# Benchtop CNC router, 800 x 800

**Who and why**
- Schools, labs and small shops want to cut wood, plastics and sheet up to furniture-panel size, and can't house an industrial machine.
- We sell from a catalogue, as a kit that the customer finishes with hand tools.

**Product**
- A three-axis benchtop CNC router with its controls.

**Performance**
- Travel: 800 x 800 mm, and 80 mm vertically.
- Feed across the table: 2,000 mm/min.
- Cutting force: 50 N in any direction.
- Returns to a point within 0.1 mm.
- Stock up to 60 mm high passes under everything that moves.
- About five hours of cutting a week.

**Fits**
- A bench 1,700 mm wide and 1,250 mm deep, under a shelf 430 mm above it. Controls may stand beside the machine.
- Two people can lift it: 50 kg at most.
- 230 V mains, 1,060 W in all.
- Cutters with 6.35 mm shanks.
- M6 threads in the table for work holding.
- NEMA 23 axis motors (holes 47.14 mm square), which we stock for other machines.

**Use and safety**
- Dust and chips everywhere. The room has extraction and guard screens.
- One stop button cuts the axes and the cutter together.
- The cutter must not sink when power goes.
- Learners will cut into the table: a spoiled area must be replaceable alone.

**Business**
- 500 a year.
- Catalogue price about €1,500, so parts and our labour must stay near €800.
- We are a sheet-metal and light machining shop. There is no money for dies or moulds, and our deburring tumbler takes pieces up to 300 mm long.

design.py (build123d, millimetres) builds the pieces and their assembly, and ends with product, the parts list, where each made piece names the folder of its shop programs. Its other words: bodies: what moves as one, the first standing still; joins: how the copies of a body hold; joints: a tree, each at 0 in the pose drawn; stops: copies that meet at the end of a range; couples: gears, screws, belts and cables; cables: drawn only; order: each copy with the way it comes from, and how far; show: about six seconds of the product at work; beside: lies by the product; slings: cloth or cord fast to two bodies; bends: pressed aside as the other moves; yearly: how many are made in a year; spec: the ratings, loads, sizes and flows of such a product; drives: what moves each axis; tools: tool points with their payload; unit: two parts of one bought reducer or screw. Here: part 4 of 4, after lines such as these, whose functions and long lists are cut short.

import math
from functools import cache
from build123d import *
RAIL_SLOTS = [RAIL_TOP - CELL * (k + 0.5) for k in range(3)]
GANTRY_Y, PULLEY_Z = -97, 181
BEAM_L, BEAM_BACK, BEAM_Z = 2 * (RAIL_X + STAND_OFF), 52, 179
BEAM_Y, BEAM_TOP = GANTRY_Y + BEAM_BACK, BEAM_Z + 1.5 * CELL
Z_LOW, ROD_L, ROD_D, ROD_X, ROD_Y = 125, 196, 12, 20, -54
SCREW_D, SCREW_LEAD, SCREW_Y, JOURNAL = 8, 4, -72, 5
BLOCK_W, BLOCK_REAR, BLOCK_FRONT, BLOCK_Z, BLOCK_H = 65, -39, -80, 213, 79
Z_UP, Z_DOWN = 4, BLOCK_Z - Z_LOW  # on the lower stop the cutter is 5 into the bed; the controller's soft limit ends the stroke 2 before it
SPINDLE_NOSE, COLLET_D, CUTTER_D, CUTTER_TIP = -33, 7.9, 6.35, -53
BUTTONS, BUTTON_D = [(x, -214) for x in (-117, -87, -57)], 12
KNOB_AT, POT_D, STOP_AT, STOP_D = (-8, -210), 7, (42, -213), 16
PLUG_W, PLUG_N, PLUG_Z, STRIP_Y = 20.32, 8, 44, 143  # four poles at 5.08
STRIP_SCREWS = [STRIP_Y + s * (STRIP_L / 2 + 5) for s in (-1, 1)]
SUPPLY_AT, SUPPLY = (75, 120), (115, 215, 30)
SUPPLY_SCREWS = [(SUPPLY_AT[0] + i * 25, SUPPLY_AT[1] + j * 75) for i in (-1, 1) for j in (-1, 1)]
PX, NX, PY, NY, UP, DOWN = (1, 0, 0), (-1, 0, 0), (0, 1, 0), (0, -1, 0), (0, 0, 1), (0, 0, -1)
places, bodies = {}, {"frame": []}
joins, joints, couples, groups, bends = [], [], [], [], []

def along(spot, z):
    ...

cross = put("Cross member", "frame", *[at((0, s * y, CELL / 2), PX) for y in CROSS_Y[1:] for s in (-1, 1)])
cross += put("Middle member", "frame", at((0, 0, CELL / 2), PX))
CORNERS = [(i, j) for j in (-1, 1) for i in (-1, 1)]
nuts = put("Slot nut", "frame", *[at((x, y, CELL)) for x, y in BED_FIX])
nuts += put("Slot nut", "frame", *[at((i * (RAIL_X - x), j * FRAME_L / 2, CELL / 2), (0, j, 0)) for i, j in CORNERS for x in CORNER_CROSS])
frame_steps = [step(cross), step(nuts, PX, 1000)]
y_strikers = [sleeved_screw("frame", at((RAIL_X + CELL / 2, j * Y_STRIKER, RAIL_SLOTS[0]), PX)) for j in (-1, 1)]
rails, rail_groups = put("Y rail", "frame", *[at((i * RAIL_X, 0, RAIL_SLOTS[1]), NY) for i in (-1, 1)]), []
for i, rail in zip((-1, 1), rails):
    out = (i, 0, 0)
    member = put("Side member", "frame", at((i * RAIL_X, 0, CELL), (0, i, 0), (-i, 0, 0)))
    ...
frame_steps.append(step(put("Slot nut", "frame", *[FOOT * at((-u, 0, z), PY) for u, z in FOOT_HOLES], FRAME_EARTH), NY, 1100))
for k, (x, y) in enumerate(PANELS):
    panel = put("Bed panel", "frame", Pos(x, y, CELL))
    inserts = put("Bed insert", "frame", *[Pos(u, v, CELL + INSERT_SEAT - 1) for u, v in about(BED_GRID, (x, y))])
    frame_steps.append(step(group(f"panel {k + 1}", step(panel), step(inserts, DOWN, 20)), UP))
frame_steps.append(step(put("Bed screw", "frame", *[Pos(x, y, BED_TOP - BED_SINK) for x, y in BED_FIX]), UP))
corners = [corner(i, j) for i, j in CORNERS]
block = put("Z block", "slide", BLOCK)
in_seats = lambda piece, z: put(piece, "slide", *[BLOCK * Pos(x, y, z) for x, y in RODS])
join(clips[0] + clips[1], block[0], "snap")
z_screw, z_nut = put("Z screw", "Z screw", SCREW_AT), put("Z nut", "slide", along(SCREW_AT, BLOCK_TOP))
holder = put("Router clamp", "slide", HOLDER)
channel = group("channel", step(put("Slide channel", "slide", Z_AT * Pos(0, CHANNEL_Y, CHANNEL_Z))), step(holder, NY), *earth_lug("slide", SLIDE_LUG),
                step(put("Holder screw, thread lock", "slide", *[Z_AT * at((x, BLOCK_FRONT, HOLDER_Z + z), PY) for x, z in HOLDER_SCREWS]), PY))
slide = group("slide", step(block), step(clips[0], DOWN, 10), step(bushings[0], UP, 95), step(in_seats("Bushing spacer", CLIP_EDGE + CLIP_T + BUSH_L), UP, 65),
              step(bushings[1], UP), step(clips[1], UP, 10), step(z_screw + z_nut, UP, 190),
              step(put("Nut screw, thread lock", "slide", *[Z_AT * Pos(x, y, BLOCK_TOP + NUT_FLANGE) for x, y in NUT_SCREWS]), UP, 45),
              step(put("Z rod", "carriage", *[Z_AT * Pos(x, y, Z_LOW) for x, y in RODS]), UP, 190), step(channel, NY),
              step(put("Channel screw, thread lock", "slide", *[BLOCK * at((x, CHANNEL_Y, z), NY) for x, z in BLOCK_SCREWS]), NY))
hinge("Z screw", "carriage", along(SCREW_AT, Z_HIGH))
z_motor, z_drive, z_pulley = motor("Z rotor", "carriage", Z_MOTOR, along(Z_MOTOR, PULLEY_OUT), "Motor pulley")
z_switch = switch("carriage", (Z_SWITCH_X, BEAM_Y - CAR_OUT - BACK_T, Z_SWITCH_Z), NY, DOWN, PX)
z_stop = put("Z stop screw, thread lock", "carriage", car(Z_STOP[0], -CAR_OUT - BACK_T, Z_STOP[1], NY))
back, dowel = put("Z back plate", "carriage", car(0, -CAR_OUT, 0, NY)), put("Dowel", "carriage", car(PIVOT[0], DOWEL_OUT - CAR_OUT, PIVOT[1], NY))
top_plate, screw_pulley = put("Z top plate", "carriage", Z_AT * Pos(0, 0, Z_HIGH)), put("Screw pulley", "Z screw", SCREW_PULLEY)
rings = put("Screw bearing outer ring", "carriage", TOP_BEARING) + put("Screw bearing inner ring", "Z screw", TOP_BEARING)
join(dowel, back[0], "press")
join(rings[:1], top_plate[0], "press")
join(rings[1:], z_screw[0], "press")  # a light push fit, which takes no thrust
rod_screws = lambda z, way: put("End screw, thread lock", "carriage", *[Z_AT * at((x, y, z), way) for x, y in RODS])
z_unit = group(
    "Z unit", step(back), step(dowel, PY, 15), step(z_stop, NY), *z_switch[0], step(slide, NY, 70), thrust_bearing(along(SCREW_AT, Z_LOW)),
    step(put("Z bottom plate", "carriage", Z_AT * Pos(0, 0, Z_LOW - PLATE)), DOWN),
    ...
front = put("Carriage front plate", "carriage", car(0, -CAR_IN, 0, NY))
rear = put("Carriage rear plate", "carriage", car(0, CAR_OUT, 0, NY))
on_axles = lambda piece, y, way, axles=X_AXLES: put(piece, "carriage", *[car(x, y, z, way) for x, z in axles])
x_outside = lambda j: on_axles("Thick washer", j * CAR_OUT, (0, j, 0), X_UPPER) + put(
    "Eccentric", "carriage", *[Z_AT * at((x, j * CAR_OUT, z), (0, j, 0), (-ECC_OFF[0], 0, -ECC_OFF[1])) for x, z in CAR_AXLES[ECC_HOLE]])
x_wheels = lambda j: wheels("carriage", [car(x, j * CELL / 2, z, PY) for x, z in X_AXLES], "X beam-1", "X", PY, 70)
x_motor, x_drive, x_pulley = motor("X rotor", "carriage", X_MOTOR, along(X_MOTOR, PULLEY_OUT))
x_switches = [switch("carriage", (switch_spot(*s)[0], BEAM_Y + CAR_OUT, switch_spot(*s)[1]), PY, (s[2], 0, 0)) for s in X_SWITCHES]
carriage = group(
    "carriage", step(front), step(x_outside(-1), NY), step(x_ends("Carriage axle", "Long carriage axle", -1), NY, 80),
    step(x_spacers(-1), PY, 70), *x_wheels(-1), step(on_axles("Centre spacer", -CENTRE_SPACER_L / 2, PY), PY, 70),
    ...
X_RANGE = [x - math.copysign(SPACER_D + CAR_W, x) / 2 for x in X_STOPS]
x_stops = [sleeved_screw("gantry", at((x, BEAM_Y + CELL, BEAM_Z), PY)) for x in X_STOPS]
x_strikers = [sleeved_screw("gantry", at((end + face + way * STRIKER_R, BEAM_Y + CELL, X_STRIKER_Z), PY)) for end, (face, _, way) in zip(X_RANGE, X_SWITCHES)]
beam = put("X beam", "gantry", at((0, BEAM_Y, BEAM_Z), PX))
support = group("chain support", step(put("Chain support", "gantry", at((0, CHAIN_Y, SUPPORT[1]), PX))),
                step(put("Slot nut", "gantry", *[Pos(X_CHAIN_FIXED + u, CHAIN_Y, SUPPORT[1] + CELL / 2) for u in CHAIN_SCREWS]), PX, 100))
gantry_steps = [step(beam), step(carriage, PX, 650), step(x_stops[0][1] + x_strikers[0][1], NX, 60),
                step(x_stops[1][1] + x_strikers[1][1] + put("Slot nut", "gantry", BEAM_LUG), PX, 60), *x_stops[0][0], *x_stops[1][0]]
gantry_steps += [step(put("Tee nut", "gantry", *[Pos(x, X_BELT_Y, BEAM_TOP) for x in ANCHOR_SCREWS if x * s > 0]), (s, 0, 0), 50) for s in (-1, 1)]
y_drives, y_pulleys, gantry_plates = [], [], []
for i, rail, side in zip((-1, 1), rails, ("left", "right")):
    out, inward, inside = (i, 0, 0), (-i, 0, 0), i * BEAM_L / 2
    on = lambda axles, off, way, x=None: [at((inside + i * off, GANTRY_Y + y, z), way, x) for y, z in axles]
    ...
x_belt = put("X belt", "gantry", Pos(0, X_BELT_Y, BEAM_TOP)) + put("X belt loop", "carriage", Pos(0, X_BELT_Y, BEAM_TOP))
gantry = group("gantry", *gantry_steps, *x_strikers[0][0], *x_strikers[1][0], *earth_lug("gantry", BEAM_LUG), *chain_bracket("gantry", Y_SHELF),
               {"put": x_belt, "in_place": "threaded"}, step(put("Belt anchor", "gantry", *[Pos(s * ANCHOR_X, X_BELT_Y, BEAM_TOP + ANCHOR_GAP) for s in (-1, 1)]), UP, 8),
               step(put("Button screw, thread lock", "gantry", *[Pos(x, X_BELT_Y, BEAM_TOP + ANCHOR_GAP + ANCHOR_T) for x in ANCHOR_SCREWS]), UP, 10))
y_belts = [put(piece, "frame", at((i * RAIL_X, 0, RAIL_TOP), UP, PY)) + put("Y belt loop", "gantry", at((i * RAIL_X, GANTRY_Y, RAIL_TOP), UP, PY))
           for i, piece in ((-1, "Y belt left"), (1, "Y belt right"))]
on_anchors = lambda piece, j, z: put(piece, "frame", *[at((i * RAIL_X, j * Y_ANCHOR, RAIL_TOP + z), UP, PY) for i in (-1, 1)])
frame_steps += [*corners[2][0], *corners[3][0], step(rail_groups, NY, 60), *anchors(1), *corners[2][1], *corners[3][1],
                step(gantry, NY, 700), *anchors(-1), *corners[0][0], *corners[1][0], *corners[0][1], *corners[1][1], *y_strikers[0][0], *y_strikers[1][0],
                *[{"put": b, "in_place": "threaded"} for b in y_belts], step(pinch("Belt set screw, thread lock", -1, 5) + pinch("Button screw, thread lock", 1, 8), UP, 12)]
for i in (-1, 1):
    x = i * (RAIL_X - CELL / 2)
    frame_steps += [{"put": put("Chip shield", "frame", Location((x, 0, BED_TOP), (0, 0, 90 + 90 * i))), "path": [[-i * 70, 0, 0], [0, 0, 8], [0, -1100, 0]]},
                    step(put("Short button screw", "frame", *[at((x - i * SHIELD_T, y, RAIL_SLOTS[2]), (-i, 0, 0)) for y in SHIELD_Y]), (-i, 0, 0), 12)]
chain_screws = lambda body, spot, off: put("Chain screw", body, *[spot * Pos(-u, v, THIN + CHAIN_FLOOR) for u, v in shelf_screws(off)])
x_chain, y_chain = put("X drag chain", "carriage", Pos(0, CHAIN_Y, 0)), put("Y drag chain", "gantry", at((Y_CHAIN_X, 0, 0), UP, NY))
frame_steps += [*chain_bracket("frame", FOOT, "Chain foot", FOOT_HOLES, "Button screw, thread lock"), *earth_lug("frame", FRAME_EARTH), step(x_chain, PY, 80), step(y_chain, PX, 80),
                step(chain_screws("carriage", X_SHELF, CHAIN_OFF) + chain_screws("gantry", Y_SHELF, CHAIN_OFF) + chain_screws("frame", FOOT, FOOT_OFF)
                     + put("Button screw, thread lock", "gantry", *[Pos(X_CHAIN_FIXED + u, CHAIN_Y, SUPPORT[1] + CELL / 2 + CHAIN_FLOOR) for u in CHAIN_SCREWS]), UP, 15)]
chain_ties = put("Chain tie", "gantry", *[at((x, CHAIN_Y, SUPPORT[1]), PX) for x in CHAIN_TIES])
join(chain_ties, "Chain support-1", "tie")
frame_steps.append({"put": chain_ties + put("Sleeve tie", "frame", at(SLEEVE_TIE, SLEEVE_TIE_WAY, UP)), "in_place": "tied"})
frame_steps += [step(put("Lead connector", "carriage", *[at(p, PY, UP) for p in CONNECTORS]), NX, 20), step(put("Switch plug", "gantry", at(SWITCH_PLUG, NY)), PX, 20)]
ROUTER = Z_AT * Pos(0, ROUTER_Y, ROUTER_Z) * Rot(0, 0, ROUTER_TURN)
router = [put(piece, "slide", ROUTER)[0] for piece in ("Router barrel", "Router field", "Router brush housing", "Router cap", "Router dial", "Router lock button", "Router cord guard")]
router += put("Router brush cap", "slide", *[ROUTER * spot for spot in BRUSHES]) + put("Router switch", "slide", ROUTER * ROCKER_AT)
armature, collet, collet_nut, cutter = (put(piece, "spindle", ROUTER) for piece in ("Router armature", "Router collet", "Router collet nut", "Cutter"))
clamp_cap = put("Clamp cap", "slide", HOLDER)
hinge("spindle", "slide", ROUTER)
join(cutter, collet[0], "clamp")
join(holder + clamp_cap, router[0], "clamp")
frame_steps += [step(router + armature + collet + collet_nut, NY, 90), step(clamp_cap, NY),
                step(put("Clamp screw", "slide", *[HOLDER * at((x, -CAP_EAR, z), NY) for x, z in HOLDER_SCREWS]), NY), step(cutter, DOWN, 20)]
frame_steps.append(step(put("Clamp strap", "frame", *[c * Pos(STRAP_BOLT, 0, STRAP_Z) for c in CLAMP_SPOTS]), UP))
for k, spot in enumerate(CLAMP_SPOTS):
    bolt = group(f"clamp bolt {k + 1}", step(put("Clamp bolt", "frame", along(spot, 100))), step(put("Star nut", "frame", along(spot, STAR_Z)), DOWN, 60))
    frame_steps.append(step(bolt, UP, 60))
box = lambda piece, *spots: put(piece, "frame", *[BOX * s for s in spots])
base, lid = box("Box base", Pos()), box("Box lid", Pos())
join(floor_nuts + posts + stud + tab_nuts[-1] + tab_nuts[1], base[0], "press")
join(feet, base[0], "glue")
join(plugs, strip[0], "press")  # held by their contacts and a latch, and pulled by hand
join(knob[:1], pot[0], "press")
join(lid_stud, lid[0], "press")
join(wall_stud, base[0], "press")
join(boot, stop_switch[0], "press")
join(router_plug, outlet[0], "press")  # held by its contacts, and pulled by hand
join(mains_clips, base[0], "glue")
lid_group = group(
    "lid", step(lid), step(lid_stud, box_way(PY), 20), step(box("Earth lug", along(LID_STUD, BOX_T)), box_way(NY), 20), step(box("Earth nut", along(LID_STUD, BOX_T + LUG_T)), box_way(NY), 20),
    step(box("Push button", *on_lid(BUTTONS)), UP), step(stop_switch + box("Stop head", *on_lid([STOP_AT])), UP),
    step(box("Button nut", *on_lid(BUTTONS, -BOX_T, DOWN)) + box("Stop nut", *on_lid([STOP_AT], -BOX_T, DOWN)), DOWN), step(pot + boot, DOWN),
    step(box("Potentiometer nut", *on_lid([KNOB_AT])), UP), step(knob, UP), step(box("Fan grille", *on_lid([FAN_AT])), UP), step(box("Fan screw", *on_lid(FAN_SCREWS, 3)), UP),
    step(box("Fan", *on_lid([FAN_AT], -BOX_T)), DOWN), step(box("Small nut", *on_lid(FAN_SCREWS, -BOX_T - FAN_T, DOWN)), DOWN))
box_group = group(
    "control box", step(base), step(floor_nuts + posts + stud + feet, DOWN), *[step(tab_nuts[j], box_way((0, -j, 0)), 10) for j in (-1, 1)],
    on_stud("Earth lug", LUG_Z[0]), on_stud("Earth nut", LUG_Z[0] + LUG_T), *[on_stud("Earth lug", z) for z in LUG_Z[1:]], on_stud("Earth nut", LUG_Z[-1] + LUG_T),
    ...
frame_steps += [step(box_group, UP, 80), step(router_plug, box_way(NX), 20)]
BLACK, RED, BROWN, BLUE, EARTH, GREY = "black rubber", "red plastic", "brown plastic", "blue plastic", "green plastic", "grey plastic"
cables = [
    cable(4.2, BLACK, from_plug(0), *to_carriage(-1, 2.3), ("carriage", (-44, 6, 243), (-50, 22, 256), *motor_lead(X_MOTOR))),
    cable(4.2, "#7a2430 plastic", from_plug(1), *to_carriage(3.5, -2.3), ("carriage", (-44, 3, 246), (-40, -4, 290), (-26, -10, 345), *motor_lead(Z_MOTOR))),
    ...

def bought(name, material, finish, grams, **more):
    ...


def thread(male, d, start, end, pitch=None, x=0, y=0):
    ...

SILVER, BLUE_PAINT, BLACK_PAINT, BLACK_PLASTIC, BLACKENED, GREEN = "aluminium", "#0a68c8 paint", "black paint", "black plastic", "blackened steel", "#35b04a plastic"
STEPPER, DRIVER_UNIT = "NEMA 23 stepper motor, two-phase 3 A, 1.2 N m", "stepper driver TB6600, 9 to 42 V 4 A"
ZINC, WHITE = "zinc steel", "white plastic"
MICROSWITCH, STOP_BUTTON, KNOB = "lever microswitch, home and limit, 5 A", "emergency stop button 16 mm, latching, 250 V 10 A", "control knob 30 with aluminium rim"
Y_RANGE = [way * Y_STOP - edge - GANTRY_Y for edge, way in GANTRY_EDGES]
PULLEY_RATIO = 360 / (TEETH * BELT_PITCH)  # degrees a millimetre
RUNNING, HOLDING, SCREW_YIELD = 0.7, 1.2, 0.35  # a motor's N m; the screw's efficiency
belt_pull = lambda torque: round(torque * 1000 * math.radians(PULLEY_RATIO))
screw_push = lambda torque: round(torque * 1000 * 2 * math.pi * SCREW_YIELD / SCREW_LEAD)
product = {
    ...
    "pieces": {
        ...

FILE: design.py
        "Router outlet": bought("IEC 60320 sheet F mains outlet with terminal cover, 250 V 10 A", "PA6-GF30 V0", BLACK_PLASTIC, 22),
        "Router plug": bought("IEC 60320 sheet E mains plug with cord grip, 250 V 10 A", "PVC", BLACK_PLASTIC, 24),
        "Mains cable clip": bought("self-adhesive cable clip 7", "PA6", WHITE, 0.4),
        "Earth lug": bought("ring terminal M4", "copper", "tin", 0.35),
        "Toothed earth lug": bought("ring terminal M5 with teeth that cut through anodising", "brass", "tin", 0.8),
        "Push button": bought("metal push button 12 mm, 24 V 2 A", "steel", "chrome", 9, threads=[thread(True, BUTTON_D, 0, -14, 0.75)]),
        "Button nut": bought("panel nut M12 x 0.75", "brass", "chrome", 1, threads=[thread(False, BUTTON_D, 0, 2.5, 0.75)]),
        "Stop switch": bought(STOP_BUTTON, "steel", "chrome", 24, threads=[thread(True, STOP_D, 0, -14, 1)]),
        "Stop head": bought(STOP_BUTTON, "aluminium", "#c0181c paint", 9),
        "Stop switch boot": bought("insulating boot for a 16 mm switch", "silicone", BLACK, 2.5),
        "Stop nut": bought("panel nut M16 x 1", "brass", "chrome", 3, threads=[thread(False, STOP_D, 0, 3, 1)]),
        "Potentiometer": bought("potentiometer 10 k, 16 mm", "steel", ZINC, 7, threads=[thread(True, POT_D, -1, 5, 0.75)]),
        "Potentiometer nut": bought("panel nut M7 x 0.75", "brass", "chrome", 0.8, threads=[thread(False, POT_D, 0, 2, 0.75)]),
        "Knob": bought(KNOB, "ABS", BLACK_PLASTIC, 4),
        "Knob rim": bought(KNOB, "aluminium", SILVER, 3),
        "Fan": bought("fan 50 x 10, 24 V 2 W", "PBT-GF30", BLACK_PLASTIC, 18),
        "Fan grille": bought("fan grille 50", "ABS", BLACK_PLASTIC, 5),
        "Terminal strip": bought("panel terminal socket strip, 32 poles at 5.08, 300 V 12 A", "PA6", GREEN, 45, threads=[thread(False, 3, 0, -6, x=y - STRIP_Y) for y in STRIP_SCREWS]),
        "Terminal plug": bought("keyed screw terminal plug, 4 poles at 5.08, 12 A", "PA6", GREEN, 7),
        "Mains inlet": bought("IEC C14 mains inlet with switch and 6.3 A fuse, 250 V", "PA6-GF30 V0", BLACK_PLASTIC, 28),
        "Power supply": bought("switching power supply 110 / 230 V to 24 V 14.6 A 350 W", "aluminium", SILVER, 760, threads=[thread(False, 4, 0, 7, x=x - SUPPLY_AT[0], y=y - SUPPLY_AT[1]) for x, y in SUPPLY_SCREWS]),
        "Stepper driver": bought(DRIVER_UNIT, "aluminium", BLACK_PAINT, 185),
        "Driver terminals": bought(DRIVER_UNIT, "PA6", GREEN, 15),
        "Relay": bought("phase-angle solid-state relay with terminal cover, 230 V 25 A, isolated input 0 to 5 V", "PBT-GF30 V0", GREY, 100),
    },
    "bodies": bodies,
    "joins": joins,
    "joints": [
        {"name": "Y", "type": "slide", "on": "frame", "moves": "gantry", "at": [0, GANTRY_Y, RAIL_SLOTS[1]], "axis": PY, "range": Y_RANGE},
        {"name": "X", "type": "slide", "on": "gantry", "moves": "carriage", "at": [0, BEAM_Y, BEAM_Z], "axis": PX, "range": X_RANGE},
        {"name": "Z", "type": "slide", "on": "carriage", "moves": "slide", "at": [0, BEAM_Y + ROD_Y, BLOCK_Z + BLOCK_H / 2], "axis": UP, "range": [-Z_DOWN, Z_UP]},
        *joints,
    ],
    "stops": [
        *[{"joint": "Y", "at": Y_RANGE[j > 0], "between": [gantry_plates[i > 0], a_corner[2]]} for (i, j), a_corner in zip(CORNERS, corners)],
        *[{"joint": "X", "at": end, "between": [rear[0], stop[2]]} for end, stop in zip(X_RANGE, x_stops)],
        {"joint": "Z", "at": -Z_DOWN, "between": [block[0], "Z bottom plate-1"]},
        {"joint": "Z", "at": Z_UP, "between": [block[0], z_stop[0]]},
    ],
    "couples": [
        # Each open belt is fast at both ends and wraps its pulley, which pulls itself along it, 40 mm a turn
        {"follows": "Y rotor left", "drive": "Y", "ratio": PULLEY_RATIO, "between": [y_pulleys[0], y_belts[0][0]]},
        {"follows": "Y rotor right", "drive": "Y", "ratio": -PULLEY_RATIO, "between": [y_pulleys[1], y_belts[1][0]]},
        {"follows": "X rotor", "drive": "X", "ratio": PULLEY_RATIO, "between": [x_pulley, x_belt[0]]},
        {"follows": "Z screw", "drive": "Z", "ratio": -360 / SCREW_LEAD, "between": z_screw + z_nut, "unit": True},
        {"follows": "Z rotor", "drive": "Z screw", "between": [z_pulley, screw_pulley[0]], "belt": "Z belt-1"},
        *couples,
    ],
    "drives": [
        *[{"joint": "Y", "by": by, "rated": belt_pull(RUNNING), "peak": belt_pull(HOLDING), "speed": 34} for by in y_drives],
        {"joint": "X", "by": x_drive, "rated": belt_pull(RUNNING), "peak": belt_pull(HOLDING), "speed": 34},
        {"joint": "Z", "by": z_drive, "rated": screw_push(RUNNING), "peak": screw_push(HOLDING), "speed": 15},
        {"joint": "spindle", "by": [router[1], armature[0]], "rated": 0.14, "peak": 0.2, "speed": 30000 * 6},
    ],
    "tools": [{"on": cutter[0], "at": list(along(ROUTER, CUTTER_TIP).position), "payload_kg": 5}],
    "bends": [*[[s[1], striker[3]] for s, striker in zip(y_switches + x_switches, y_strikers + x_strikers)], [z_switch[1], block[0]]],
    "slings": [[x_chain[0], "carriage", "gantry"], [y_chain[0], "gantry", "frame"]],
    "cables": cables,
    "order": groups + frame_steps,
    "show": [
        {"move": {"Y": -170, "X": -90, "spindle": -720}, "seconds": 1.2},
        {"move": {"Z": -82.5, "spindle": -2160}, "seconds": 0.8},
        {"move": {"X": 180, "spindle": -4320}, "seconds": 1.1, "steady": True},
        {"move": {"Y": 70, "spindle": -6480}, "seconds": 1.1, "steady": True},
        {"move": {"X": -90, "spindle": -8640}, "seconds": 1.1, "steady": True},
        {"move": {"Z": 0, "spindle": -10080}, "seconds": 0.7},
        {"move": {"X": 0, "Y": 0, "spindle": -10800}, "seconds": 0.7},
    ],
    "beside": base,
    "spec": {"size": [None, 1066, 379], "grams": 39000, "volts": 230, "watts": 1060, "mates": [["Motor front cap-1", "NEMA 23"], ["Bed insert-1", "M6"]]},
}
